**Hand-over note: visit to a pump and gearbox assembler**

They build and overhaul housings of up to half a tonne. Today two fitters and a crane turn each one over, which takes time and has hurt people. They want a mobile powered positioner that holds a workpiece on a face plate, turns it, tilts it and sets its working height. Two other customers have asked for the same. We expect to sell 60 a year.

**What it must do**
- Carry 500 kg, fixture included. Its centre of gravity lies 100 to 300 mm in front of the face plate and up to 75 mm off the turning axis.
- Turn endlessly, one turn within 25 s.
- Tilt the face from forward to straight up within 12 s.
- Change height by at least 250 mm, full travel within 40 s. At its lowest, the turning axis is no more than 1,050 mm above the floor.
- Let anything inside a 1.2 m circle about the turning axis turn clear, face forward or up.
- Leave front and sides open to the fitter.
- Hold its position when power fails.

**What it must fit**
- Their fixtures: four M12 screws on a 90 mm circle, and 8 mm keys crossing at the centre, 45° from the screws.
- Floor space 1.5 m wide by 1.4 m long. Two people push it empty, so 500 kg at most.
- A 230 V, 16 A socket; 2 kW.

**Conditions**
Oily, dusty hall, 5 to 40 °C, about 30 moves of each axis a shift. Finger gaps to ISO 13854.

**Price**
About €25,000, so €12,500 to make.

**Our means**
A general machine builder's shop: welding, machining, sheet work, coating and assembly. Foundries, forges, moulders, gear cutters and drive, hydraulic and control suppliers are within reach.

# The design

**What half a tonne asks for**

The load weighs 4,905 N. At 75 mm off the turning axis it asks 4,905 × 0.075 = 368 N m of the turning drive. Tilting is harder, because the centre of gravity may lie 300 mm in front of the face. The same overhang tries to tip the machine forwards.

**Tilting about a line where there is no shaft**

A plain hinge behind the head is the cheapest layout. With the hinge 100 mm behind the face, a load 300 mm in front asks 4,905 × 0.4 = 1,960 N m, and the work swings through a wide arc. Trunnions beside the load cure that, but they must stand outside the 1.2 m circle. With 150 mm for each cheek the machine fills the whole 1.5 m width, and the cheeks shut off both sides.

I use two arms behind the face plate. Each has three pivots whose axes meet in one point, 217 mm in front of the face. The points lie 504 mm apart, and the head can only rotate about the line through them. The load's centre is then never more than 117 mm from the tilt axis along the turning axis: 4,905 × 0.117 = 574 N m. Sides and front stay free.

The price of this is accuracy. The loop is overconstrained, so the two axes of a link may miss each other by only 0.1 mm.

**The tilt drive**

Driving one foot pivot would put the whole torque through one arm, and driving both needs two gearmotors in step. One gearmotor with a 470 mm crank and a 470 mm rod to the head does the job. The crank turns 98° for 90° of tilt, which takes 9.8 s at 10°/s.

Head and arms add about 430 N m with the face forward (an estimate). The worst place for the brief's loads is near 55°: (574 + 430) × cos 55° + 368 × sin 55° = 877 N m. There the crank moves 0.775° per degree of tilt, so it needs about 1,130 N m. The 840:1 gearmotor gives 1,280 N m rated. That is 223 W at the crank from a 0.25 kW motor.

**Turning**

A 0.25 kW motor on a 468:1 hollow-shaft gearbox gives 480 N m at 18°/s, so a turn takes 20 s. No cable crosses the flange, so it turns endlessly.

The flange shaft runs in two tapered roller bearings, 32012, inside the 60 mm head beam. Their outer faces are only 51 mm apart, and the load's moment of about 1.9 kN m puts some 40 kN on each. That rules out small ball bearings.

**Arms and their pins**

Each arm stands on an inclined foot pin, 533 mm from its tilt point in plan. With the load 75 mm to one side, that arm takes 65% of it: 3.2 kN × 0.533 m = 1.7 kN m, before the head's own weight. In a 55 mm pin this is 104 MPa; at 45 mm it would be 190 MPa. So the foot root has a 55 mm pin and a 32911 bearing, while all other arm bearings are 32009 on 45 mm. The pins are 42CrMo4, ground.

**Lifting from a low start**

The jack raises about 840 kg: 8.2 kN. A ground column guide with a long carriage would do it, but costs too much for the €12,500. Scissors guide with sawn tube, pins and bronze bushes. Driving them at their rollers fails when folded: they then rise only 111 mm over 711 mm, and 8.2 kN asks 53 kN of the drive.

So a screw jack pushes the cross member straight up, and the scissors carry the overturning moment. Load and machine together give about 4.7 kN m about the jack. Each of the four arms bends with a quarter of that at its middle: 1.2 kN m, or 120 MPa in 50 × 50 × 5 tube at the pin hole. A load to one side adds to this.

The jack is rated 25 kN, and its coupling slips at that force. At 9.2 mm/s the 270 mm take 29 s. Thirty such moves are 15 minutes a shift, which suits a sliding nut. The spindle stands on a floating ball foot, so the frames' sag does not bend it.

For service, two props lie screwed down in the rear beam: bars of 40 × 15 mm with a slot in each end. With the lift at the top, the walls of legs and rails are 340 mm apart. On each side a prop swings upright between the outer walls, just behind the fixed scissor pivots, until its slots straddle both edges. The lift then comes down 8 mm onto the props. One alone would take the raised 8.2 kN at 41 MPa on the wall's edge.

**Standing up without a counterweight**

A base that ended under the front of the cross member would need 500 × 475 / 500 = 475 kg of counterweight, less what the machine's own weight gives. That uses up the mass allowance. Two legs reach forward instead. At every tilt the load's centre stays at least 110 mm behind the front wheels' contact. On a level floor a front castor carries up to about 340 kg, against its 400 kg. If a rear castor loses the floor, its share of about 150 kg moves to the front one on that side: 340 + 150 = 490 kg. The front castors must carry a tenth more, 540 kg, as the weights are estimates; whether such a castor, 130 mm high, fits under the leg must be checked.

**Welded steel at sixty a year**

Castings for the arms would need several patterns and the same boring afterwards. At 60 a year and this price I weld laser-cut S355 plate, bent channels and sawn tube. The shapes follow: flat plates, straight tubes, stock on the faces that must be true. Both pivots of a link are bored after welding, in one fixture. Gearmotors, jack, castors, bearings and control gear are bought.

**Cables and control**

The turning motor's 9 mm and 5 mm cables run through a chain of 25 links with a 75 mm bend radius. Cabinet and mains inlet ride on the lifted part, so only the earth bond crosses the stroke. One axis runs at a time, from a two-hand pendant. All three motors have spring-applied brakes.

**Putting it together and getting back in**

1. Base with its two props, scissors, rails, then the cross member with its jack.
2. Arms, each pivot set by shims under its cap.
3. Head. The feet float on their seats while the head is swung, then they are tightened and dowelled.
4. Tilt drive, cabinet, chain.

Caps, crank and gearmotors come off with screws. The wired control panel leaves through the cabinet door once its outside cables are undone and the main switch is out of its way.

**Against the brief**

| Target | Verdict |
|---|---|
| 500 kg, centre as given | Met by the turning drive: 368 of 480 N m. Not yet shown for tilting: about 1,130 of 1,280 N m leaves only 150 N m for friction, which has to be worked out from the pivots' preload and seals. Missed by the front castors: 490 kg on one rated 400 kg if a rear castor loses the floor. Whole machine to be load tested |
| Turn, endless, 25 s | Met: 20 s |
| Tilt 90° in 12 s | Met: 9.8 s, plus short ramps |
| Height 250 mm in 40 s | Met: 270 mm in 29 s |
| Axis at 1,050 mm or lower | Met: 964 mm |
| 1.2 m circle clear | Met: nearest is the spindle's cover, 712 mm from the axis with the face up |
| Front and sides open | Met above the legs, which are 190 mm high, and the rails, which reach 130 mm in front of the face at the sides, 644 mm below the turning axis |
| Holds without power | Met: the 5 N m brakes hold 2,340 N m at the flange and 4,200 N m at the crank through their gears; the lift motor has a 16 N m brake behind a 6 N m coupling, and 8.2 kN asks at most 8,200 × 0.006 / (2π × 15) = 0.52 N m of them |
| Fixture interface | Met in layout: four M12 threads on a 90 mm circle, and 8 mm grooves, 4 mm deep, crossing at the centre at 45° to them. The grooves' width has only the general tolerance, ±0.2 mm; it needs a fit to suit the customer's keys |
| Floor space | Met: about 1,320 × 1,240 mm, castors swung out |
| 500 kg empty | Met: 403 kg as drawn, which leaves 97 kg for the stronger castors, guards and trip bars |
| 230 V, 2 kW | Met: one motor runs at a time, and the largest, the lift's, gives at most 6 N m × 144.5 rad/s = 867 W before its coupling slips. That leaves over 1.1 kW for losses and control |
| Oil, dust, 5 to 40 °C | To be tested; arm and hub bearings are sealed, the spindle has bellows |
| 30 moves a shift | To be tested |
| ISO 13854 | Missed in part: 65 mm between legs and rails and about 53 mm under the lowered lift motor, but the scissors, crank and rod are open. A stop 40 mm lower would leave only about 13 mm under the motor; this one leaves 25 mm even under a trip bar 28 mm deep. The scissors need skirts, open where their tie passes, and how these fold into the 65 mm has to be worked out. A fixed guard round the rod would stand in the 1.2 m circle, so rod and crank need trip bars that stop the tilt, whose room beside the head has to be worked out, and the crank's stops a fixed cover, whose opening for the swinging arm has to be worked out too |
| €12,500 | Not costed, which has to be done from quotes and shop hours before release; welded frames, bought drives and plain-bushed scissors serve it |

Weak spots, of which I accept the last two:
- Two-hand control protects the operator, not a bystander at the open scissors. Trip bars under the rails, with a gap for the scissors' tie, and under the lift motor must stop the descent; their fixing and their wiring into the stop circuit have to be worked out.
- The arms need careful boring and shimming.
- The cable chain has only about 19 mm to spare at the forward tilt stop.

I have yet to draw the stronger castors, guards and trip bars; the model below lacks them, and I won't release it without all three.

design.py (build123d, millimetres) builds the pieces and their assembly, and ends with product, the parts list, where each made piece names the folder of its shop programs. Its other words: bodies: what moves as one, the first standing still; joins: how the copies of a body hold; joints: a tree, each at 0 in the pose drawn; stops: copies that meet at the end of a range; loops: pins that close a linkage; couples: gears, screws, belts and cables; cables: drawn only; order: each copy with the way it comes from, and how far; show: about six seconds of the product at work; slings: cloth or cord fast to two bodies; carries: the load of its use; yearly: how many are made in a year; spec: the ratings, loads, sizes and flows of such a product; turn: leaves its place by turning; drives: what moves each axis; tools: tool points with their payload; tolerances: datums, sizes and fits that matter, by piece. Part 1 of 4:

FILE: design.py
"""Mobile turn-and-tilt positioner for 500 kg, on a scissor lift; drawn near the top of its stroke, with the flange facing forward."""

from math import acos, asin, atan2, cos, degrees, hypot, radians, sin, sqrt, tan

from build123d import *


# ---- Main sizes: x along the cross member, legs toward -y, y = 0 under the middle of the cross member
LEG_X = 580
TIP_Y, REAR_Y = -805, 400
CASTOR_H = 130
STROKE, OVERRUN = 270, 5  # between the limit sensors, and from each to its hard stop
FINGER_GAP = 65  # between rails and legs at the lower stop; it leaves 53 under the lift motor, 25 of them for ISO 13854 and 28 for a trip bar
TILT_Y, TILT_Z = -492, 1216  # the virtual tilt axis
TILT_RANGE, TILT_STOPS = 90, (-2, 91.5)  # between the limit sensors, and where the crank meets its hard stops
FLANGE_S = 217  # every ..._S is a distance from the tilt axis, along a pivot
WRIST_X = 252
PAYLOAD = 500

# ---- Legs and rails: pressed channels
CHANNEL_W, CHANNEL_H, CHANNEL_T, CHANNEL_R = 150, 60, 5, 8
NOSE_Y, NOSE_H = -398, 30
RAIL_FRONT_Y = -400
PIVOT_Y, PIVOT_DEPTH = -362, 37  # the fixed scissor pivots, and their distance from the channel's back
SLOT_Y, SLOT_W, SLOT_CLEAR_W = (240, 358), 26.5, 28
TRACK = (180, 46, 10)
LEG_NOTCH = (0, 30, 120, 146, 15)  # four corners along y and the depth: room under the scissor tie when lowered
RAIL_NOTCH = (-22, 15, 115, 140, 25)
RAIL_RELIEF = (-22, 0, 130, 150, 6)
CASTOR_Y, CASTOR_HOLES = (-750, 345), (60, 80)
CASTOR_PLATE, WHEEL_D, WHEEL_W, CASTOR_TRAIL = (85, 105, 5), 80, 38, 32
CASTOR_PAD_T = 6
CASTOR_TURNS = (60, 135, 95, 110)
TRAY_Y, TRAY_T, TRAY_R, TRAY_LIP, TRAY_BACK = (150, 405), 6, 9, 38, 66
BASE_EARTH, BASE_CLAMP = (130, 345), (56, 300)
SPINDLE_PAD, SPINDLE_PAD_Y = (110, 194, 12), 266
PROP, PROP_SLOT = (40, 15, 332), (6, 15)  # width, thickness and length between the slots; a slot's width and depth
PROP_AT = ((-295, 230), (-295, 290))  # where the service props are stowed

# ---- Scissors
SCISSOR_L, SCISSOR_RISE = 720, 368
SCISSOR_TUBE, SCISSOR_WALL, SCISSOR_R, SCISSOR_X = 50, 5, 7.5, 30
BOSS_D, COPE_START = 48, 7
PIVOT_BOSS_L, ROLLER_BOSS_L = 130, 116
SLEEVE_D, PIN_SLEEVE_L, BUSH_SLEEVE_L = 34, 54, 55
SCISSOR_PIN_D, PIN_PLAY, PIN_NECK_D, FIXED_PIN_L, CENTRE_PIN_L = 20, 0.04, 14, 151, 116
BUSH_D, BUSH_L, BUSH_FLANGE_D, BUSH_FLANGE_T = 25, 20, 32, 3
SIDE_SHIM_D, SIDE_SHIM_T = 28, 1.8  # packs of 0 to 4 beside each fixed pivot take up the width of the welded frames
FLAG_T, FLAG_REACH, FLAG_LEAN = 4, 30, 20
TIE, TIE_WALL, TIE_AT = (60, 40), 3, 70
ROLLER_D, ROLLER_W, ROLLER_STUD, ROLLER_SHANK, ROLLER_THREAD = 26, 12, 23, 11, 26  # cam follower KR 26: a plain shank 10 h7, then M10 x 1

# ---- Cross member
PAD, PEDESTAL = (150, 410, 12), (150, 390, 12)
PEDESTAL_HOLES = (100, 340)
PAD_WINDOW, PEDESTAL_WINDOW = (90, 270), (80, 150)
BULKHEAD_X, BULKHEAD_T = 530, 8  # under the arm posts
CROSS, CROSS_WALL, CROSS_R = (200, 100), 5, 12
GUSSET_T, GUSSET_BASE, GUSSET_TOP = 8, 188, 94
POST, POST_WALL, POST_R = (140, 80), 6, 10
DOWEL_D, DOWEL_L = 10, 24

# ---- Arms: the three pivots of each meet in one point of the tilt axis
# Both pivots of a welded link are bored in one fixture, and the elbow's shims bring the two links' points together.
# The feet float on their seats while the head is swung through its range; they are then tightened and dowelled.
AXIS_MISS = 0.1  # the most by which the two axes of a link pass each other
FOOT_TURN, FOOT_RISE, LINK_ANGLE = 33, 38, 28
FOOT_S, ELBOW_S, BEAM_S = 676, 505, 260
FOOT_PLATE, PLATE_T, SEAT_T, FOOT_HOLES, SHIM_T = 144, 25, 22, 106, 1
SEAT_BORE, FOOT_DOWEL, FOOT_DOWEL_AT = 96, (8, 40), (18, 60)
BARREL_D, BARREL_BORE = 90, 69
FOOT_BARREL_L, ELBOW_BARREL_L, WRIST_BARREL_L = 240, 196, 224
FOOT_GAP, WRIST_GAP, ELBOW_GAP = 4, 20, 2
ARM_BEARING = (45, 75, 20, 15.5)  # 32009: bore, outside, width, cup
FOOT_BEARING = (55, 80, 17, 14)  # 32911, at the root of a foot pin, which carries the whole arm
SEAL_SHAFT, FOOT_SEAL_SHAFT, SEAL_W, SEAL_ROOM = 60, 65, 8, 9
SEAT_PRESS, KEY_PRESS = 0.04, 0.03  # N7 seats for the outer rings, P9 keyways
ARM_PIN_L, PILOT_DEPTH = 239, 22
WRIST_HEAD, FOOT_HEAD = (76, 13, 61, 8, 15), (92, 16, 74, 10, 17)  # a pin's head, its thickness, the circle, size and thread depth of its screws
ELBOW_PIN_L, SLIP = 226, 0.04
CAP_SHIM_BORE, ELBOW_SHIM_D = 35, 75  # the pack between a pin's end and its cap sets that pair of bearings, from outside
CAP_D, CAP_T, CAP_FLOOR, CAP_CIRCLE, CAP_SINK, CAP_THREAD = 88, 7, 12, 26, 13.5, 15
LOWER_WEB, UPPER_WEB, WEB_WALL, WEB_R = (80, 200), (50, 160), 4, 8
LOWER_WEB_START, LOWER_SADDLE, UPPER_SADDLE = 59, 27.2, 40
WRIST_WEB_S, ELBOW_WEB_S = 491, 510
LUG_T, LUG_REACH, LUG_ROOT = 18, 94, 72
WEB_CAP_T = 6

# ---- Head
BEAM_L, BEAM_END, BEAM_HUB_R, BEAM_WAIST, BEAM_T, BEAM_CORNER = 604, 100, 82, 130, 60, 12
WRIST_BLOCK, WRIST_HOLES = 100, 68
HUB_BEARING = (60, 95, 23, 17.5)  # 32012
HUB_BORE, HUB_SEAL_SHAFT = 87, 75
HUB_JOURNAL_D = HUB_BEARING[0] + 0.02  # ground h6 under this, which gives the turning inner rings a k6 seat
HUB_CIRCLE = 142  # a driver passes the flange
FLANGE_D, FLANGE_T, FLANGE_CIRCLE, FLANGE_GROOVE = 128, 22, 90, (8, 4)
TURN_SHAFT_D, TURN_SHAFT_END_S, TURN_KEY = 45, 468, (14, 9, 90)  # key to DIN 6885
KEY_SUNK, KEYWAY_DEPTH = 5.5, 3.8  # in shaft and hub, to DIN 6885
TURN_BOX = (-147, 100, -98, 164, 155)  # left, right, below and above the axis, depth
TURN_MOTOR_X, TURN_WORM_X, TURN_ADAPTER, TURN_PLINTH = -28, -88, 30, 12
EYE_X, EYE_THREAD = 281, 18
EYE_RECESS = (36, 12)  # it keeps the head's eyes 8.5 behind the flange's face
BEAM_POCKETS, BEAM_POCKET, BEAM_POCKET_R = (-140, 140), (108, 70, 42), 12
HUB_NUT, HUB_NUT_PITCH, HUB_RELIEF = (55, 75, 14), 2, (52, 4)  # lock nut KMK 11, which sets the two bearings
TURN_RECESS, TURN_BACK_WALL = 17, 3  # the hollow shaft lies so far behind the gearbox's face, and floats on the flange shaft
HEAD_LUG_Y, HEAD_LUG_Z = -25, 1040
LUG_FOOT, LUG_FOOT_HOLES = (70, 136, 15), (26, 100)

# ---- Tilt drive
CRANK_X, CRANK_Y, CRANK_HEIGHT, CRANK_L, LEVER_T = 88, 240, 135, 470, 15
ROD_L, ROD_T, ROD_W, ROD_BOW = 470, 12, 50, 28
ROD_TOOLING = (9, 60, 12)  # holes by which the rod is screwed down for boring: size, and place from each eye
CRANK_HUB_R, LEVER_EYE_R = 56, 28
TAIL_R, TAIL_L = 20, 84  # the crank's tail, which stops it with the flange forward
SENSOR_OVER = 0.5  # degrees of the crank past each end of the tilt
CRANK_BOSS_D, CRANK_BOSS_L, CRANK_SPIGOT, CRANK_SPIGOT_L = 78, 62, 70, 24
TILT_SHAFT_D, TILT_KEY = 50, (14, 9, 80)  # key to DIN 6885
ROD_BEARING = (20, 35, 16, 12)  # GE 20 ES
ROD_PIN_HEAD, ROD_PIN_THREAD = (42, 4), 16  # the head keeps the rod on
END_WASHER, ROD_WASHER = (64, 17.5, 8), (34, 9, 4)
TILT_BOX_X, TILT_BOX_L, TILT_BOX_W, TILT_FEET = 115, 195, 164, (130, 200)
TILT_STAGE_L, TILT_MOTOR_RISE = 112, 72
SHELF_X, SHELF_REAR, SHELF_T, RIB_T, RIB_H = (102, 340), 378, 12, 10, 26
SHELF_WINDOW = (90, 150)
SENSOR_R, SENSOR_PLATE_T, SENSOR_CIRCLE, SENSOR_GAP = 140, 5, 132, 1.5

# ---- Lift drive
JACK_X, JACK_Y, JACK_Z = -30, 245, 566
JACK, JACK_HOLES, JACK_WORM = (104, 146, 82), (80, 100), 45
SPINDLE_D, SPINDLE_LEAD, JACK_RATIO, SPINDLE_CIRCLE = 30, 6, 15, 78
JACK_FOOT, FOOT_FLOAT = (96, 12, 30), 2  # flange, its thickness, height; the spindle's head slides so far each way in it
SPINDLE_HEAD, SPINDLE_BALL_R, FOOT_FLOOR, STOP_COLLAR = (42, 34, 8, 23), 60, 5, (44, 14)  # head: diameter, flats, tip, top
JACK_SHELF, JACK_GUSSET_T, JACK_GUSSET_X = (130, 220, 15), 10, 56
JACK_NECK, JACK_FLANGE_X = 12, 132
COVER_TUBE, COVER_WALL, COVER_L, COVER_SENSOR = 50, 3, 378, 30
SLIDE, SLIDE_SCREWS, SLIDE_TRAVEL, SLIDE_WINDOW = (32, 18, 56, 4), (24, 44), 10, 22  # a sensor's slide: width, each end, thickness
STOP_SLEEVE_D, LIFT_CAM_D, LIFT_CAM_L = 34, 38, 14  # on the end of the spindle
BELLOWS_D, BELLOWS_ROOT, BELLOWS_NECK, BELLOWS_FOLDS = 102, 66, 56, 5

# ---- Motors: outside, finned length, cowl, rotor, shaft, and the cable that the gland takes
MOTOR_63, MOTOR_71, MOTOR_90 = (124, 118, 112, 56, 11, 9), (140, 136, 122, 66, 14, 9), (176, 196, 172, 90, 24, 12)
TERMINAL_BOX, TERMINAL_BOX_Z, TERMINAL_LID, GLANDS_Z = (44, 92, 120), 20, 10, (78, 48)
TURN_GEARS, TILT_GEARS = (5.85, 80), (21, 40)

# ---- Cabinet
CABINET_X, CABINET_Y, CABINET_Z = -290, 125, 750
CABINET, CABINET_T, CABINET_RETURN, DOOR_T = (380, 480, 208), 1.5, 25, 2
BRACKET_W, BRACKET_T, BRACKET_FOOT, BRACKET_H, BRACKET_RIB_T, BRACKET_RIB_X = 350, 5, 140, 280, 6, 150
BRACKET_HOLES, BRACKET_HOLES_Y = (270, 70), 41
HANG_HOLES, HANG_Z = (330, 220), 850
PANEL, PANEL_HOLES, STANDOFF_L = (326, 424, 2), (300, 404), 12
GASKET, GASKET_W, GASKET_T, DOOR_GAP = (352, 452), 6, 5, 3.5
HINGE_Y, HINGE_AXIS, HINGE_L, HINGE_T, HINGE_REACH, HINGE_SCREWS = 180, (5, 9.5), 40, 4, 35, 24  # the axis stands so far outside the cabinet's corner
LOCK_X, LOCK_L, LOCK_CAM, LOCK_RAMP, DOOR_RANGE = 140, 18, (35, 18, 4), 2.5, 110
INLET_AT, INLET_D, INLET_L = (-70, 140), 25, 24
RESISTOR, RESISTOR_AT, RESISTOR_HOLES = (140, 40, 20), (-135, 130), 124
SWITCH_AT, SOCKET_AT, ENTRY_AT = (162, 138), (60, 140), (20, 52)  # height over the middle, depth
SWITCH_D, SWITCH_SCREWS, SOCKET_D = 45, ((-28, -28), (28, 28)), 22
ENTRY_CUT, ENTRY_HOLES = (112, 36), (134, 46)
DIN_L, DIN_ROWS, DIN_HOLES = 300, (-30, -145), 270
INVERTER_ROW, EARTH_AT, DOOR_EARTH, TOOTHED_T = 116, (-170, 100), (10, -200), 0.7
VENTS, VENT_CUT, VENT_HOLES, FAN_DEPTH = ((-85, -150), (85, 150)), 92, 104, 38

# ---- Cable chain: the heading of each link, from the fixed end; 180 is forward, 90 upward
CHAIN_X, CHAIN_PITCH, CHAIN_W, CHAIN_H = -46, 30.5, 36, 23
CHAIN_R = 75  # its least bend radius, either way
CHAIN_START = (-10, 574)
CHAIN_HEAD_Z = 64  # the moving end's screws, over the turning axis
CLAMP, CLAMP_BORES, CLAMP_RISE, CLAMP_SCREW_X = (54, 16, 29), ((-8, 9), (4, 5), (16, 6)), 17, -20
CLAMP_AT, HEAD_CLAMP_AT = (62, 44), (-92, 134)  # x, and height over the cross member's underside or the turning axis
CHAIN_TOP = (64, 87, 110, 120)  # these links turn up the gearbox's back, and unroll as the head tilts down
CHAIN_HEADINGS = (180, 180, 163, 141, 119, 98, 88, 82, 76, 71, 68, 66, 64, 62, 60, 59, 58, 58, 58, 58, 58, *CHAIN_TOP)

# ---- Worked out
LOW_PIVOT_Z = CASTOR_H + PIVOT_DEPTH
RAIL_TOP = LOW_PIVOT_Z + SCISSOR_RISE + PIVOT_DEPTH
PEDESTAL_Z = RAIL_TOP + PAD[2]
CROSS_Z = PEDESTAL_Z + PEDESTAL[2]
CROSS_TOP = CROSS_Z + CROSS[1]
CROSS_L = 2 * (LEG_X + CHANNEL_W / 2 - GUSSET_T)
SCISSOR_ANGLE = degrees(asin(SCISSOR_RISE / SCISSOR_L))
SCISSOR_SPAN = sqrt(SCISSOR_L**2 - SCISSOR_RISE**2)
TIE_L = 2 * (LEG_X - SCISSOR_X - SCISSOR_TUBE / 2)
TRAY_L = 2 * LEG_X - CHANNEL_W
NOSE_ANGLE = degrees(atan2(CHANNEL_H - NOSE_H, NOSE_Y - TIP_Y))
SEAT_DEPTH, FOOT_SEAT_DEPTH = SEAL_ROOM + ARM_BEARING[2], SEAL_ROOM + FOOT_BEARING[2]
ARM_SEAT_D, FOOT_SEAT_D, HUB_SEAT_D, ROD_SEAT_D = (sizes[1] - SEAT_PRESS for sizes in (ARM_BEARING, FOOT_BEARING, HUB_BEARING, ROD_BEARING))
PIN_BORE, FOOT_BORE = ARM_BEARING[0] + SLIP, FOOT_BEARING[0] + SLIP
SEAT_S = FOOT_S + PLATE_T + SHIM_T
POST_S = SEAT_S + SEAT_T
POST_H = TILT_Z - POST_S * sin(radians(FOOT_RISE)) - CROSS_TOP
BEAM_BACK_S = BEAM_S + BEAM_T
WRIST_S = BEAM_BACK_S + PLATE_T
TURN_BOX_END_S = BEAM_BACK_S + TURN_BOX[4]
CRANK_Z = CROSS_TOP + CRANK_HEIGHT
TILT_FEET_X = TILT_BOX_X + 20 + TILT_FEET[0] / 2
JACK_TOP = JACK_Z + JACK[2] / 2
SPINDLE_Z = CASTOR_H + TRAY_T + SPINDLE_PAD[2]
LOWEST = CASTOR_H + 2 * CHANNEL_H + FINGER_GAP - RAIL_TOP  # the lift's hard stops
HIGHEST = LOWEST + STROKE + 2 * OVERRUN
CHAIN_BEND = 2 * degrees(asin(CHAIN_PITCH / 2 / CHAIN_R))  # from one link to the next, at its stop

X, Y, Z = Vector(1, 0, 0), Vector(0, 1, 0), Vector(0, 0, 1)
SIDES = (-1, 1)
LOW, HIGH = (Align.CENTER, Align.CENTER, Align.MIN), (Align.CENTER, Align.CENTER, Align.MAX)
CUT = Mode.SUBTRACT
PITCH = {3: 0.5, 4: 0.7, 5: 0.8, 6: 1, 8: 1.25, 10: 1.5, 12: 1.75, 16: 2}
CLEAR = {3: 3.4, 4: 4.5, 5: 5.5, 6: 6.6, 8: 9, 10: 11, 12: 13.5, 16: 17.5}
COUNTERBORE = {8: (15, 14), 12: (20, 13)}
CLINCH = {3: (4.2, 6.3, 1.5), 4: (5.4, 7.9, 2), 5: (6.4, 8.7, 2)}  # self-clinching nuts: hole, body and its height


def polar(r, angle):
    return r * cos(radians(angle)), r * sin(radians(angle))


def grid(w, h, at=(0, 0)):
    return [(at[0] + i * w / 2, at[1] + j * h / 2) for i in SIDES for j in SIDES]


def circle_of(d, count, first=0):
    return [polar(d / 2, first + 360 * k / count) for k in range(count)]


def crank_angle(tilt):
    """The crank's heading from +y toward +z, with the head tilted down by so many degrees."""
    ly, lz = HEAD_LUG_Y - TILT_Y, HEAD_LUG_Z - TILT_Z
    y, z = polar(hypot(ly, lz), degrees(atan2(lz, ly)) - tilt)
    y, z = TILT_Y + y - CRANK_Y, TILT_Z + z - CRANK_Z
    reach = hypot(y, z)
    return degrees(atan2(z, y)) % 360 - degrees(acos((CRANK_L**2 + reach**2 - ROD_L**2) / (2 * CRANK_L * reach)))


# ================================================================ Features
def block(x0, x1, y0, y1, z0, z1, mode=Mode.ADD):
    with Locations(((x0 + x1) / 2, (y0 + y1) / 2, (z0 + z1) / 2)):
        Box(abs(x1 - x0), abs(y1 - y0), abs(z1 - z0), mode=mode)


def rounds(d, z0, z1, at=((0, 0),), plane=Plane.XY, mode=Mode.ADD):
    with Locations(*[plane.location * Pos(x, y, min(z0, z1)) for x, y in at]):
        Cylinder(d / 2, abs(z1 - z0), align=LOW, mode=mode)


def holes(d, z0, z1, at=((0, 0),), plane=Plane.XY):
    rounds(d, z0, z1, at, plane, CUT)


def drill_depth(size, depth, pitch=None):
    return depth + 3 * (pitch or PITCH[size])


def tapped(size, depth, at, plane, pitch=None):
    """Blind threads that enter the plane from its +z side, with the tap drill's run-on."""
    holes(size, -depth, 0, at, plane)
    holes(round(size - (pitch or PITCH[size]), 1), -drill_depth(size, depth, pitch), 0, at, plane)


def counterbored(size):
    CounterBoreHole(CLEAR[size] / 2, COUNTERBORE[size][0] / 2, COUNTERBORE[size][1])


def outline(points, plane=Plane.XY, radii=None):
    """A polygon; radii gives the radius of the corners that are round, by their number."""
    with BuildSketch() as sketch:
        Polygon(*points, align=None)
        for k, r in (radii or {}).items():
            fillet(sketch.vertices().sort_by_distance((*points[k], 0))[0], r)
    face = sketch.sketch.face()
    return plane * (face if face.normal_at().Z > 0 else -face)


def turned(*points):
    """A half section of (diameter, z) points."""
    return outline([(d / 2, z) for d, z in points], Plane.XZ)


def rounded(w, h, r, plane=Plane.XY, wall=0):
    with BuildSketch() as sketch:
        RectangleRounded(w, h, r)
        if wall:
            RectangleRounded(w - 2 * wall, h - 2 * wall, r - wall, mode=CUT)
    return plane * sketch.sketch


def slot(a, b, w, plane=Plane.XY):
    with BuildSketch() as sketch:
        with Locations(((a[0] + b[0]) / 2, (a[1] + b[1]) / 2)):
            SlotCenterToCenter(hypot(b[0] - a[0], b[1] - a[1]), w, rotation=degrees(atan2(b[1] - a[1], b[0] - a[0])))
    return plane * sketch.sketch


def lever(r0, r1, length):
    """Two eyes along x, joined by their tangents."""
    lean = degrees(acos((r0 - r1) / length))
    (x0, y0), (x1, y1) = polar(r0, lean), polar(r1, lean)
    with BuildSketch() as sketch:
        with BuildLine():
            ThreePointArc((x0, y0), (-r0, 0), (x0, -y0))
            Line((x0, -y0), (length + x1, -y1))
            ThreePointArc((length + x1, -y1), (length + r1, 0), (length + x1, y1))
            Line((length + x1, y1), (x0, y0))
        make_face()
    return sketch.sketch


def bent(points, t, r, plane):
    """The section of a sheet whose outside runs counter-clockwise through the points, bent square at each."""
    p = [Vector(*q) for q in points]
    inward = [Z.cross((b - a).normalized()) * t for a, b in zip(p, p[1:])]
    shifts = [inward[0], *[a + b for a, b in zip(inward, inward[1:])], inward[-1]]
    ring = [*points, *[((q + s).X, (q + s).Y) for q, s in zip(p, shifts)][::-1]]
    corners = range(1, len(p) - 1)
    return outline(ring, plane, {**{k: r + t for k in corners}, **{len(ring) - 1 - k: r for k in corners}})


def tube_points(outer, bore, length, edge=0.5):
    """The half section of a ring with its four edges broken."""
    e = 2 * edge
    return [(bore + e, 0), (outer - e, 0), (outer, edge), (outer, length - edge), (outer - e, length), (bore + e, length), (bore, length - edge), (bore, edge)]


def ring(outer, bore, length, edge=0.5):
    with BuildPart() as part:
        revolve(turned(*tube_points(outer, bore, length, edge)), Axis.Z)
    return part.part


def across(y):
    return Plane((0, y, 0), x_dir=X, z_dir=-Y)


def facing(z, way=1):
    return Plane((0, 0, z), x_dir=X, z_dir=Z * way)


# ================================================================ Base
def channel(y0, y1, way):
    """A channel along y with its back on z = 0; its walls stand up (1) or hang down (-1)."""
    w = way * CHANNEL_W / 2
    return bent([(-w, way * CHANNEL_H), (-w, 0), (w, 0), (w, way * CHANNEL_H)], CHANNEL_T, CHANNEL_R, across(y1)), y1 - y0


def notch(sizes, way):
    a, b, c, d, depth = sizes
    return outline([(a, way * CHANNEL_H), (b, way * (CHANNEL_H - depth)), (c, way * (CHANNEL_H - depth)), (d, way * CHANNEL_H)], Plane.YZ, {1: 10, 2: 10})


def lock_hole(way):
    """Where the flag of a fixed pin is screwed to the channel's wall, as (y, z)."""
    y, z = polar(FLAG_REACH, FLAG_LEAN)
    return PIVOT_Y - way * y, way * (PIVOT_DEPTH - z)


def channel_holes(way):
    holes(SCISSOR_PIN_D, -CHANNEL_W, CHANNEL_W, [(PIVOT_Y, way * PIVOT_DEPTH)], Plane.YZ)
    holes(5, -CHANNEL_W, 0, [lock_hole(way)], Plane.YZ)
    extrude(slot(*[(y, way * PIVOT_DEPTH) for y in SLOT_Y], SLOT_CLEAR_W, Plane.YZ), CHANNEL_W, both=True, mode=CUT)


def castor_holes():
    return [p for y in CASTOR_Y for p in grid(*CASTOR_HOLES, (0, y))]


def leg(side):
    with BuildPart() as part:
        extrude(*channel(TIP_Y, REAR_Y, 1))
        extrude(outline([(TIP_Y, NOSE_H), (NOSE_Y, CHANNEL_H), (TIP_Y, CHANNEL_H)], Plane.YZ), CHANNEL_W, both=True, mode=CUT)
        extrude(notch(LEG_NOTCH, 1), -side * CHANNEL_W, mode=CUT)
        channel_holes(1)
        holes(8, 0, CHANNEL_T, castor_holes())
    return part.part


def make_left_leg():
    return leg(-1)


def make_right_leg():
    return leg(1)


def make_castor_pad():
    """It thickens the leg's floor for the castor's bolts."""
    with BuildPart() as part:
        extrude(rounded(*CASTOR_PLATE[:2], 10), CASTOR_PAD_T)
        holes(8, 0, CASTOR_PAD_T, grid(*CASTOR_HOLES))
    return part.part


def make_nose_cover():
    with BuildPart() as part:
        Box(CHANNEL_W - 2 * CHANNEL_T - 0.2, NOSE_Y - TIP_Y, CHANNEL_T, align=(Align.CENTER, Align.MIN, Align.MIN))
    return part.part


def make_end_plate():
    w, r = CHANNEL_W / 2, CHANNEL_R + CHANNEL_T
    with BuildPart() as part:
        extrude(outline([(-w, 0), (w, 0), (w, CHANNEL_H), (-w, CHANNEL_H)], radii={0: r, 1: r, 2: 1, 3: 1}), CHANNEL_T)
    return part.part


def track_slot():
    return [(y - sum(SLOT_Y) / 2, 0) for y in SLOT_Y]


def make_track_plate():
    """The hard track of a scissor roller; the slot's middle is the origin."""
    with BuildPart() as part:
        extrude(rounded(*TRACK[:2], 3), TRACK[2])
        extrude(slot(*track_slot(), SLOT_W), TRACK[2], mode=CUT)
    return part.part


def base_clamp_hole():
    return BASE_CLAMP[0] + CLAMP_SCREW_X, BASE_CLAMP[1]


def make_rear_beam():
    """A tray along x, with both its edges turned in to carry the jack; y as in the machine."""
    front, back = TRAY_Y
    points = [(front + TRAY_LIP, TRAY_LIP), (front, TRAY_LIP), (front, 0), (back, 0), (back, TRAY_BACK), (back - TRAY_LIP, TRAY_BACK)]
    with BuildPart() as part:
        extrude(bent(points, TRAY_T, TRAY_R, Plane.YZ), TRAY_L / 2, both=True)
        holes(10, 0, TRAY_T, spindle_holes(JACK_X, JACK_Y))
        holes(5, 0, TRAY_T, [base_clamp_hole()])
        holes(6, 0, TRAY_T, [BASE_EARTH, *PROP_AT])
    return part.part


def spindle_holes(x0=0, y0=0):
    return [(x + x0, y + y0) for x, y in circle_of(SPINDLE_CIRCLE, 4, 45)]


def make_spindle_pad():
    with BuildPart() as part:
        extrude(rounded(*SPINDLE_PAD[:2], 10), SPINDLE_PAD[2])
        holes(CLEAR[8], 0, SPINDLE_PAD[2], spindle_holes(0, JACK_Y - SPINDLE_PAD_Y))
    return part.part


def make_service_prop():
    """Stowed along x; in use it stands between the outer walls of a leg and its rail, which its slots straddle."""
    (w, t, length), (gap, depth) = PROP, PROP_SLOT
    end = length / 2 + depth
    with BuildPart() as part:
        block(-end, end, -w / 2, w / 2, 0, t)
        for s in SIDES:
            block(s * length / 2, s * end, -w / 2, w / 2, (t - gap) / 2, (t + gap) / 2, CUT)
        holes(CLEAR[6], 0, t)
    return part.part


def make_castor_plate():
    """The castor hangs from z = 0."""
    w, l, t = CASTOR_PLATE
    with BuildPart() as part:
        extrude(rounded(w, l, 10), -t)
        holes(CLEAR[8], -t, 0, grid(*CASTOR_HOLES))
        revolve(turned((0, -t), (66, -t), (66, -13), (24, -13), (24, -24.1), (40, -24.1), (40, -28), (0, -28)), Axis.Z)
    return part.part


def make_castor_fork():
    """The wheel trails toward +x; the brake's pedal leads."""
    axle, w = WHEEL_D / 2 - CASTOR_H, WHEEL_W / 2 + 3
    cheek = [(-30, -23), (32, -23), (CASTOR_TRAIL + 16, -60), (CASTOR_TRAIL + 14, axle - 14), (CASTOR_TRAIL - 16, axle - 14), (-24, -52)]
    with BuildPart() as part:
        rounds(72, -24, -13.1)
        holes(24.1, -24, -13)
        for y in (-w, w + 4):
            extrude(outline(cheek, across(y), {3: 12, 4: 12, 5: 20}), 4)
        extrude(outline([(-24, -28), (-42, -29), (-50, -46), (-46, -50), (-24, -50)], across(0)), w + 8, both=True)
        block(-38, -20, -w, w, -52, -34, CUT)
        rounds(12, -w - 4, w + 4, [(CASTOR_TRAIL, axle)], across(0))
        for y0, y1 in ((-w - 9, -w - 4), (w + 4, w + 9)):
            rounds(18, y0, y1, [(CASTOR_TRAIL, axle)], across(0))
    return part.part


def make_castor_wheel():
    w, hub = WHEEL_W / 2, WHEEL_W / 2 + 2.8
    with BuildPart() as part:
        half = [(12.1, hub), (26, hub), (26, w - 5), (60, w - 5), (62, w), (WHEEL_D, w)]
        revolve(outline([(d / 2, z) for d, z in half + [(d, -z) for d, z in half[::-1]]], Plane.XZ, {5: 7, 6: 7}), Axis.Z)
    return part.part


# ================================================================ Scissors
def make_scissor_arm():
    """Along x, rear end toward +x; the pivots lie along z."""
    h = SCISSOR_TUBE / 2
    with BuildPart() as part:
        extrude(rounded(SCISSOR_TUBE, SCISSOR_TUBE, SCISSOR_R, Plane.YZ, SCISSOR_WALL), SCISSOR_L / 2 - COPE_START, both=True)
        holes(BOSS_D, -h, h, [(s * SCISSOR_L / 2, 0) for s in SIDES])
        holes(SLEEVE_D, -h, h)
        holes(5, 0, h, [(-FLAG_REACH, 0)])
    return part.part


def make_scissor_tie():
    with BuildPart() as part:
        extrude(rounded(*TIE, 2 * TIE_WALL, wall=TIE_WALL), TIE_L / 2, both=True)
        holes(6, 0, TIE[1], plane=Plane.XZ)  # vent
    return part.part


def make_pivot_boss():
    return ring(BOSS_D, BUSH_D, PIVOT_BOSS_L, 1)


def make_bush_sleeve():
    return ring(SLEEVE_D, BUSH_D, BUSH_SLEEVE_L)


def make_pin_sleeve():
    return ring(SLEEVE_D, SCISSOR_PIN_D, PIN_SLEEVE_L)


def roller_boss_points():
    return [(0, 0), (BOSS_D - 2, 0), (BOSS_D, 1), (BOSS_D, ROLLER_BOSS_L - 1), (BOSS_D - 2, ROLLER_BOSS_L), (0, ROLLER_BOSS_L)]


def make_roller_boss():
    """Each end has a seat of 10 H7 for the cam follower's plain shank."""
    with BuildPart() as part:
        revolve(turned(*roller_boss_points()), Axis.Z)
        for end in (facing(ROLLER_BOSS_L), facing(0, -1)):
            tapped(10, ROLLER_THREAD, [(0, 0)], end, 1)
    return part.part


def scissor_pin_points(length):
    """The neck is bevelled for its weld to the flag, which is dressed flush."""
    d = SCISSOR_PIN_D - PIN_PLAY
    return [(0, -FLAG_T), (PIN_NECK_D - 4, -FLAG_T), (PIN_NECK_D, 2 - FLAG_T), (PIN_NECK_D, 0), (d, 0), (d, length - 1), (d - 2, length), (0, length)]


def make_fixed_pin():
    with BuildPart() as part:
        revolve(turned(*scissor_pin_points(FIXED_PIN_L)), Axis.Z)
    return part.part


def make_centre_pin():
    with BuildPart() as part:
        revolve(turned(*scissor_pin_points(CENTRE_PIN_L)), Axis.Z)
    return part.part


def make_pin_flag():
    with BuildPart() as part:
        extrude(lever(16, 9, FLAG_REACH), FLAG_T)
        holes(PIN_NECK_D + 0.2, 0, FLAG_T)
        holes(CLEAR[5], 0, FLAG_T, [(FLAG_REACH, 0)])
    return part.part


def make_bush():
    with BuildPart() as part:
        revolve(turned((SCISSOR_PIN_D, BUSH_FLANGE_T), (BUSH_FLANGE_D, BUSH_FLANGE_T), (BUSH_FLANGE_D, 0), (BUSH_D, 0), (BUSH_D, 0.5 + BUSH_FLANGE_T - BUSH_L), (BUSH_D - 1, BUSH_FLANGE_T - BUSH_L), (SCISSOR_PIN_D, BUSH_FLANGE_T - BUSH_L)), Axis.Z)
    return part.part


def make_roller_stud():
    top = ROLLER_W + 1.2
    with BuildPart() as part:
        revolve(turned((0, -ROLLER_STUD), (10, -ROLLER_STUD), (10, 0), (20, 0), (20, 1.5), (14, 1.5), (14, top - 1.5), (20, top - 1.5), (20, top), (0, top)), Axis.Z)
        hexagon(5, top - 4, top, CUT)
    return part.part


def make_roller():
    a, b = 0.6, 0.6 + ROLLER_W
    with BuildPart() as part:
        revolve(turned((14.06, a + 0.95), (20.4, a + 0.95), (20.4, a), (ROLLER_D, a), (ROLLER_D, b), (20.4, b), (20.4, b - 0.95), (14.06, b - 0.95)), Axis.Z)
    return part.part


# ================================================================ Rails and cross member
def rail(side):
    with BuildPart() as part:
        extrude(*channel(RAIL_FRONT_Y, REAR_Y, -1))
        extrude(notch(RAIL_NOTCH, -1), -side * CHANNEL_W, mode=CUT)
        extrude(notch(RAIL_RELIEF, -1), side * CHANNEL_W, mode=CUT)
        channel_holes(-1)
        holes(CLEAR[12], -CHANNEL_T, 0, grid(*PEDESTAL_HOLES) + pedestal_dowels())  # for the tap and the reamer that go through the pad
    return part.part


def make_left_rail():
    return rail(-1)


def make_right_rail():
    return rail(1)


def pedestal_dowels():
    return [(0, s * PEDESTAL_HOLES[1] / 2) for s in SIDES]


def pedestal_plate(sizes, window, hole):
    with BuildPart() as part:
        extrude(rounded(*sizes[:2], 2), sizes[2])
        extrude(rounded(*window, 20), sizes[2], mode=CUT)
        holes(hole, 0, sizes[2], grid(*PEDESTAL_HOLES))
        holes(DOWEL_D, 0, sizes[2], pedestal_dowels())
    return part.part


def make_rail_pad():
    return pedestal_plate(PAD, PAD_WINDOW, 12)


def make_pedestal_plate():
    return pedestal_plate(PEDESTAL, PEDESTAL_WINDOW, CLEAR[12])


def make_end_gusset():
    points = [(-GUSSET_BASE, 0), (GUSSET_BASE, 0), (GUSSET_BASE, 6), (GUSSET_TOP, CROSS[1]), (-GUSSET_TOP, CROSS[1]), (-GUSSET_BASE, 6)]
    with BuildPart() as part:
        extrude(outline(points, radii={3: 10, 4: 10}), GUSSET_T)
    return part.part


def make_gusset():
    """Its upright edge, on x = 0, stands against the cross member."""
    reach = GUSSET_BASE - CROSS[0] / 2
    with BuildPart() as part:
        extrude(outline([(0, 0), (reach, 0), (reach, 6), (3, reach + 3), (0, reach + 3)]), GUSSET_T)
    return part.part


def bracket_holes():
    return grid(*BRACKET_HOLES, (0, BRACKET_HOLES_Y))


def chain_foot_holes():
    return [(CHAIN_X, CHAIN_START[0] + y) for y in (24, 40)]


def clamp_hole():
    return CLAMP_AT[0] + CLAMP_SCREW_X, CLAMP_AT[1]


def make_cross_member():
    """Along x, with its underside on z = 0."""
    with BuildPart() as part:
        extrude(rounded(*CROSS, CROSS_R, Plane.YZ.shift_origin((0, 0, CROSS[1] / 2)), CROSS_WALL), CROSS_L / 2, both=True)
        holes(5, CROSS[1] - CROSS_WALL, CROSS[1], [(CABINET_X + x, y) for x, y in bracket_holes()])
        holes(5, 0, CROSS_WALL, chain_foot_holes())
        holes(5, 0, CROSS_WALL, [clamp_hole()], across(CROSS[0] / 2))
        holes(8, CROSS[1] - CROSS_WALL, CROSS[1], post_vents())
    return part.part


def make_bulkhead():
    """It takes an arm post's moment down through the cross member."""
    with BuildPart() as part:
        extrude(rounded(*[v - 2 * CROSS_WALL - 0.2 for v in CROSS], CROSS_R - CROSS_WALL), BULKHEAD_T)
        holes(12, 0, BULKHEAD_T)  # vent
    return part.part


def post_vents():
    y, x = polar(POST_S * cos(radians(FOOT_RISE)), FOOT_TURN)
    return [(s * (WRIST_X + x), TILT_Y + y) for s in SIDES]


def make_arm_post():
    """Upright; +y points away from the arm."""
    with BuildPart() as part:
        extrude(rounded(*POST, POST_R, wall=POST_WALL), 2 * POST_H)
        split(bisect_by=Plane((0, 0, POST_H), z_dir=(0, -cos(radians(FOOT_RISE)), sin(radians(FOOT_RISE)))), keep=Keep.BOTTOM)
    return part.part


def foot_dowels():
    return [(s * FOOT_DOWEL_AT[0], s * FOOT_DOWEL_AT[1]) for s in SIDES]


def make_arm_seat():
    with BuildPart() as part:
        extrude(rounded(FOOT_PLATE, FOOT_PLATE, 10), SEAT_T)
        holes(12, 0, SEAT_T, grid(FOOT_HOLES, FOOT_HOLES))
        holes(SEAT_BORE, 0, SEAT_T)
        holes(FOOT_DOWEL[0], 0, SEAT_T, foot_dowels())
    return part.part


def make_foot_shim():
    with BuildPart() as part:
        extrude(rounded(FOOT_PLATE - 4, FOOT_PLATE - 4, 10), SHIM_T)
        holes(SEAT_BORE, 0, SHIM_T)
        holes(FOOT_DOWEL[0] + 2, 0, SHIM_T, foot_dowels())
        holes(CLEAR[12], 0, SHIM_T, grid(FOOT_HOLES, FOOT_HOLES))
    return part.part


# ================================================================ Arms
def pin_holes(head_sizes):
    return circle_of(head_sizes[2], 8, 22.5)


SOCKET_CHAMFER = 1.5


def pin_socket(bore, head_sizes):
    """The bore for a foot or wrist pin, whose head is screwed against z = 0."""
    revolve(turned((0, 0), (bore + 2 * SOCKET_CHAMFER, 0), (bore, SOCKET_CHAMFER), (bore, PLATE_T), (0, PLATE_T)), Axis.Z, mode=CUT)
    tapped(*head_sizes[3:], pin_holes(head_sizes), facing(0, -1))


def foot_eye_plane():
    return Plane((0, FOOT_PLATE / 2, PLATE_T / 2), x_dir=X, z_dir=Y)


def make_foot_plate():
    with BuildPart() as part:
        extrude(rounded(FOOT_PLATE, FOOT_PLATE, 10), PLATE_T)
        pin_socket(FOOT_BORE, FOOT_HEAD)
        holes(FOOT_DOWEL[0], 0, PLATE_T, foot_dowels())
        with Locations(facing(PLATE_T)), Locations(*grid(FOOT_HOLES, FOOT_HOLES)):
            counterbored(12)
        tapped(10, EYE_THREAD, [(0, 0)], foot_eye_plane())
    return part.part


def make_wrist_block():
    with BuildPart() as part:
        extrude(rounded(WRIST_BLOCK, WRIST_BLOCK, BEAM_CORNER), PLATE_T)
        pin_socket(PIN_BORE, WRIST_HEAD)
        holes(12, 0, PLATE_T, grid(WRIST_HOLES, WRIST_HOLES))
    return part.part


def cap_holes():
    return circle_of(CAP_CIRCLE, 4, 45)


def pin_points(d, head_sizes, *step):
    """z = 0 is the face of the plate that holds it."""
    head, back, end = head_sizes[0] - SLIP, -PLATE_T - head_sizes[1], ARM_BEARING[0]
    return [(0, back), (head - 1, back), (head, back + 0.5), (head, -PLATE_T), (d + 2.4, -PLATE_T), (d, 1.2 - PLATE_T), *step, (end, ARM_PIN_L - 1), (end - 2, ARM_PIN_L), (0, ARM_PIN_L)]


FOOT_STEP_Z = FOOT_GAP + FOOT_BARREL_L - SEAT_DEPTH - 3


def arm_pin_points():
    return pin_points(ARM_BEARING[0], WRIST_HEAD)


def foot_pin_points():
    return pin_points(FOOT_BEARING[0], FOOT_HEAD, (FOOT_BEARING[0], FOOT_STEP_Z - 8), (ARM_BEARING[0], FOOT_STEP_Z))


def headed_pin(points, head_sizes):
    with BuildPart() as part:
        revolve(turned(*points), Axis.Z)
        tapped(6, CAP_THREAD, cap_holes(), facing(ARM_PIN_L))
        holes(CLEAR[head_sizes[3]], -PLATE_T - head_sizes[1], -PLATE_T, pin_holes(head_sizes))
    return part.part


def make_arm_pin():
    return headed_pin(arm_pin_points(), WRIST_HEAD)


def make_foot_pin():
    return headed_pin(foot_pin_points(), FOOT_HEAD)


def elbow_pin_points():
    d = ARM_BEARING[0]
    return [(0, 0), (d - 2, 0), (d, 1), (d, ELBOW_PIN_L - 1), (d - 2, ELBOW_PIN_L), (0, ELBOW_PIN_L)]


def make_elbow_pin():
    with BuildPart() as part:
        revolve(turned(*elbow_pin_points()), Axis.Z)
        for end in (facing(ELBOW_PIN_L), facing(0, -1)):
            tapped(6, CAP_THREAD, cap_holes(), end)
    return part.part


ARM_SEAT, FOOT_SEAT = (ARM_SEAT_D, SEAT_DEPTH), (FOOT_SEAT_D, FOOT_SEAT_DEPTH)


def barrel(length, first=ARM_SEAT):
    """A bearing's seat in each end."""
    low, high = ([(BARREL_BORE, depth), (d, depth), (d, 1), (d + 2, 0), (BARREL_D - 2, 0), (BARREL_D, 1)] for d, depth in (first, ARM_SEAT))
    with BuildPart() as part:
        revolve(turned(*low, *[(w, length - z) for w, z in high[::-1]]), Axis.Z)
    return part.part


def make_foot_barrel():
    return barrel(FOOT_BARREL_L, FOOT_SEAT)


def make_elbow_barrel():
    return barrel(ELBOW_BARREL_L)


def make_wrist_barrel():
    return barrel(WRIST_BARREL_L)


def foot_sleeve_points():
    return tube_points(FOOT_SEAL_SHAFT, FOOT_BORE, FOOT_GAP + SEAL_ROOM, 1)


def make_foot_sleeve():
    with BuildPart() as part:
        revolve(turned(*foot_sleeve_points()), Axis.Z)
    return part.part


def wrist_collar_points():
    bore, t, top = PIN_BORE, WRIST_GAP - 1, WRIST_GAP + SEAL_ROOM
    return [(bore + 2, 0), (CAP_D - 2, 0), (CAP_D, 1), (CAP_D, t - 1), (CAP_D - 2, t), (SEAL_SHAFT, t), (SEAL_SHAFT, top - 1), (SEAL_SHAFT - 2, top), (bore + 2, top), (bore, top - 1), (bore, 1)]


def make_wrist_collar():
    with BuildPart() as part:
        revolve(turned(*wrist_collar_points()), Axis.Z)
    return part.part


def cap_points(spigot):
    """The bright face is z = 0; the floor seats on the pin's shims, and the spigot runs through the seal to the bearing's cone."""
    bore, d, end = PIN_BORE, SEAL_SHAFT - SLIP, -CAP_T - spigot
    return [(0, 0), (CAP_D - 3, 0), (CAP_D, -1.5), (CAP_D, -CAP_T), (d, -CAP_T), (d, end + 1), (d - 2, end), (bore + 2, end), (bore, end + 1), (bore, -CAP_FLOOR), (0, -CAP_FLOOR)]


PIVOT_SPIGOT, ELBOW_SPIGOT = 1 + SEAL_ROOM, SHIM_T + LUG_T + ELBOW_GAP + SEAL_ROOM


def cap(spigot):
    with BuildPart() as part:
        revolve(turned(*cap_points(spigot)), Axis.Z)
        with Locations(*cap_holes()):
            CounterSinkHole(CLEAR[6] / 2, CAP_SINK / 2, CAP_FLOOR, 90)
        holes(6, -CAP_FLOOR, 0)  # a screw in this thread pushes the cap off
    return part.part


def make_pivot_cap():
    return cap(PIVOT_SPIGOT)


def make_elbow_cap():
    return cap(ELBOW_SPIGOT)


def web_axis(s):
    """The next pivot of a link, seen from a web that stands square on the first pivot (z) at distance s."""
    way = Vector(sin(radians(LINK_ANGLE)), 0, cos(radians(LINK_ANGLE)))
    return Plane((s * tan(radians(LINK_ANGLE)), 0, 0), x_dir=Y.cross(way), z_dir=way)


def lower_web_end():
    return ELBOW_S * tan(radians(LINK_ANGLE)) - LOWER_SADDLE / cos(radians(LINK_ANGLE))


def make_lower_web():
    """The elbow pivot is z; the far end is mitred and coped to the foot barrel."""
    foot = web_axis(ELBOW_S)
    with BuildPart() as part:
        extrude(rounded(*LOWER_WEB, WEB_R, Plane.YZ.offset(LOWER_WEB_START), WEB_WALL), 300)
        split(bisect_by=Plane((lower_web_end(), 0, 0), z_dir=foot.x_dir), keep=Keep.BOTTOM)
        holes(BARREL_D, -200, 200, plane=foot)
    return part.part


def upper_web_mitre(s, other):
    """Where the mitre crosses the middle of the tube that stands on its pivot at distance s."""
    return (other - s * cos(radians(LINK_ANGLE))) / sin(radians(LINK_ANGLE))


def upper_web(s, other):
    """Its barrel's axis is z; the far end is mitred to the other half of the link."""
    lean = radians(LINK_ANGLE / 2)
    with BuildPart() as part:
        extrude(rounded(*UPPER_WEB, WEB_R, Plane.YZ.offset(UPPER_SADDLE), WEB_WALL), 200)
        split(bisect_by=Plane((upper_web_mitre(s, other), 0, 0), z_dir=(cos(lean), 0, -sin(lean))), keep=Keep.BOTTOM)
        holes(BARREL_D, -100, 100)
    return part.part


def make_wrist_web():
    return upper_web(WRIST_WEB_S, ELBOW_WEB_S)


def make_elbow_web():
    return upper_web(ELBOW_WEB_S, WRIST_WEB_S)


def make_web_cap():
    with BuildPart() as part:
        extrude(rounded(*[v - 2 * WEB_WALL - 0.2 for v in LOWER_WEB], WEB_R - WEB_WALL), WEB_CAP_T)
        holes(6, 0, WEB_CAP_T)  # vent
    return part.part


def make_elbow_lug():
    r, root = BARREL_D / 2, LUG_ROOT / 2
    x, y = polar(r, degrees(atan2(root, LUG_REACH) + acos(r / hypot(LUG_REACH, root))))
    with BuildPart() as part:
        with BuildSketch():
            with BuildLine():
                Polyline((x, -y), (LUG_REACH, -root), (LUG_REACH, root), (x, y))
                ThreePointArc((x, y), (-r, 0), (x, -y))
            make_face()
        extrude(amount=LUG_T)
        revolve(turned((0, 0), (SEAL_SHAFT, 0), (SEAL_SHAFT, LUG_T - 0.5), (SEAL_SHAFT + 1, LUG_T), (0, LUG_T)), Axis.Z, mode=CUT)
    return part.part


def cone(sizes):
    """A tapered roller bearing's inner ring with its rollers; its back face is z = 0."""
    d, outer, width, cup = sizes
    with BuildPart() as part:
        revolve(turned((d, 0), (outer - 13, 0), (outer - 13, 2), (outer - 4.06, width - cup), (outer - 11.06, width - 1), (d + 8, width - 1), (d + 8, width), (d, width)), Axis.Z)
    return part.part


def cup(sizes):
    d, outer, width, length = sizes
    with BuildPart() as part:
        revolve(turned((outer, width - length), (outer, width), (outer - 11, width), (outer - 11, width - 1), (outer - 4, width - length)), Axis.Z)
    return part.part


def lip_seal(shaft, outer):
    """Its closed face is z = 0; its rubber coat is 0.3 over the bore."""
    with BuildPart() as part:
        revolve(turned((outer + 0.3, 0), (outer + 0.3, SEAL_W), (outer - 3, SEAL_W), (outer - 3, 2), (shaft + 6, 2), (shaft + 5, SEAL_W - 1), (shaft + 1, SEAL_W - 1), (shaft - 0.4, SEAL_W - 2.5), (shaft - 0.4, SEAL_W - 3.5), (shaft + 2, 0)), Axis.Z)
    return part.part


def make_lifting_eye():
    with BuildPart() as part:
        rounds(10, -15, 0)
        revolve(turned((0, 0), (25, 0), (25, 6), (20, 11), (0, 11)), Axis.Z)
        with Locations(Plane.YZ.shift_origin((0, 0, 25))):
            Torus(16.5, 5)
        with Locations(*[Plane.YZ.location * Pos(y, 25 + z) for y, z in (polar(18.5, 35), polar(18.5, 145))]):
            Box(9, 9, 8)
    return part.part


# ================================================================ Head
def beam_outline():
    half, h = BEAM_L / 2, BEAM_END / 2
    peak = BEAM_HUB_R + 4
    upper = [(half, h), (BEAM_WAIST, h), (0, peak), (-BEAM_WAIST, h), (-half, h)]
    radii = (BEAM_CORNER, 120, 110, 120, BEAM_CORNER)
    return outline(upper + [(-x, -y) for x, y in upper], radii=dict(enumerate(radii * 2)))


def wrist_holes():
    return [p for s in SIDES for p in grid(WRIST_HOLES, WRIST_HOLES, (s * WRIST_X, 0))]


def hub_holes():
    return circle_of(HUB_CIRCLE, 6, 30)


def head_eyes():
    return [(s * EYE_X, 0) for s in SIDES]

HUB_FRONT_SEAT, HUB_REAR_SEAT = SEAL_ROOM + HUB_BEARING[2], HUB_BEARING[2]


def make_head_beam():
    """Its back is z = 0 and its face z = BEAM_T."""
    d, t = HUB_SEAT_D, BEAM_T
    with BuildPart() as part:
        extrude(beam_outline(), t)
        revolve(turned((0, 0), (d + 2, 0), (d, 1), (d, HUB_REAR_SEAT), (HUB_BORE, HUB_REAR_SEAT), (HUB_BORE, t - HUB_FRONT_SEAT), (d, t - HUB_FRONT_SEAT), (d, t - 1), (d + 2, t), (0, t)), Axis.Z, mode=CUT)
        with Locations(facing(t)):
            with Locations(*wrist_holes()):
                counterbored(12)
            with Locations(*hub_holes()):
                counterbored(8)
        holes(EYE_RECESS[0], t - EYE_RECESS[1], t, head_eyes())
        tapped(10, EYE_THREAD, head_eyes(), facing(t - EYE_RECESS[1]))
        for x in (-WRIST_X, WRIST_X):  # the bores that centre the wrist pins' heads
            pilot = turned((0, 0), (WRIST_HEAD[0] + 1, 0), (WRIST_HEAD[0], 0.5), (WRIST_HEAD[0], PILOT_DEPTH), (0, PILOT_DEPTH))
            revolve(Pos(x, 0) * pilot, Axis((x, 0, 0), Z), mode=CUT)
        for x in BEAM_POCKETS:
            extrude(rounded(*BEAM_POCKET[:2], BEAM_POCKET_R, Plane.XY.shift_origin((x, 0, 0))), BEAM_POCKET[2], mode=CUT)
    return part.part


HUB_NECK_Z, HUB_JOURNAL_Z = FLANGE_S - BEAM_S - SEAL_ROOM, FLANGE_S - BEAM_BACK_S + 2
HUB_THREAD_Z = (HUB_JOURNAL_Z - HUB_RELIEF[1], FLANGE_S - BEAM_BACK_S - HUB_NUT[2] - 1)


def flange_shaft_points():
    """The flange's face is z = 0, and the shaft runs toward -z."""
    neck, seat, nut, end = HUB_NECK_Z, HUB_JOURNAL_Z, HUB_THREAD_Z[1], FLANGE_S - TURN_SHAFT_END_S
    d, m, fit = HUB_JOURNAL_D, HUB_NUT[0], TURN_SHAFT_D - SLIP
    return [(0, 0), (FLANGE_D - 2, 0), (FLANGE_D, -1), (FLANGE_D, 3 - FLANGE_T), (FLANGE_D - 6, -FLANGE_T), (HUB_SEAL_SHAFT, -FLANGE_T), (HUB_SEAL_SHAFT, neck + 1.5), (HUB_SEAL_SHAFT - 3, neck),
            (d, neck), (d, seat + 1), (d - 2, seat), (m, seat), (m, nut + 1.5), (m - 3, nut), (fit, nut), (fit, end + 1), (fit - 2, end), (0, end)]


def flange_holes():
    return circle_of(FLANGE_CIRCLE, 4)


TURN_KEY_Z = FLANGE_S - TURN_SHAFT_END_S + 20 + TURN_KEY[2] / 2


def key_outline(sizes, plane, tight=0):
    w, _, length = sizes
    return slot((0, (w - length) / 2), (0, (length - w) / 2), w - tight, plane)


def make_flange_shaft():
    with BuildPart() as part:
        revolve(turned(*flange_shaft_points()), Axis.Z)
        relief = [(HUB_RELIEF[0], HUB_JOURNAL_Z), (HUB_BEARING[0], HUB_JOURNAL_Z), (HUB_BEARING[0], HUB_THREAD_Z[0]), (HUB_RELIEF[0], HUB_THREAD_Z[0])]
        revolve(turned(*relief), Axis.Z, mode=CUT)
        for angle in (45, -45):
            with Locations(Rot(0, 0, angle)):
                Box(FLANGE_D + 10, FLANGE_GROOVE[0], FLANGE_GROOVE[1], align=HIGH, mode=CUT)
        holes(12, -FLANGE_T, 0, flange_holes())
        extrude(key_outline(TURN_KEY, Plane.YZ.offset(TURN_SHAFT_D / 2 - KEY_SUNK).shift_origin((TURN_SHAFT_D / 2 - KEY_SUNK, 0, TURN_KEY_Z)), KEY_PRESS), 10, mode=CUT)
    return part.part


def key(sizes):
    with BuildPart() as part:
        extrude(key_outline(sizes, Plane.XY), sizes[1])
    return part.part


def make_hub_nut():
    d, outer, t = HUB_NUT
    with BuildPart() as part:
        revolve(turned((d, 0), (outer - 6, 0), (outer, 2), (outer, t), (d, t)), Axis.Z)
        with PolarLocations(outer / 2, 4):
            Box(6, 7, t, align=LOW, mode=CUT)
    return part.part


def make_end_washer():
    return ring(*END_WASHER, 1)


def make_rod_washer():
    return ring(*ROD_WASHER)


def lug_foot_holes():
    return grid(*LUG_FOOT_HOLES, (-9, 0))


def make_lug_foot():
    with BuildPart() as part:
        extrude(rounded(*LUG_FOOT[:2], 3), LUG_FOOT[2])
        holes(CLEAR[10], 0, LUG_FOOT[2], lug_foot_holes())
    return part.part


LUG_FOOT_X, LUG_FOOT_Y = CRANK_X + LEVER_T - LUG_FOOT[0] / 2, TILT_Y + BEAM_BACK_S + TURN_BOX[4] / 2
LUG_FOOT_Z = TILT_Z + TURN_BOX[2] - LUG_FOOT[2]


def make_head_lug():
    """The rod's pin is the origin; x and y are the machine's y and z."""
    front, back, top = LUG_FOOT_Y - LUG_FOOT[1] / 2 + 4 - HEAD_LUG_Y, LUG_FOOT_Y + LUG_FOOT[1] / 2 - 4 - HEAD_LUG_Y, LUG_FOOT_Z - HEAD_LUG_Z
    with BuildPart() as part:
        extrude(outline([(front, top), (front, 20), (-72, -4), (-8, -24), (24, -24), (24, 14), (back, top - 8), (back, top)], radii={1: 10, 2: 40, 3: 40, 4: 22, 5: 20}), LEVER_T)
        holes(ROD_BEARING[0], 0, LEVER_T)
    return part.part
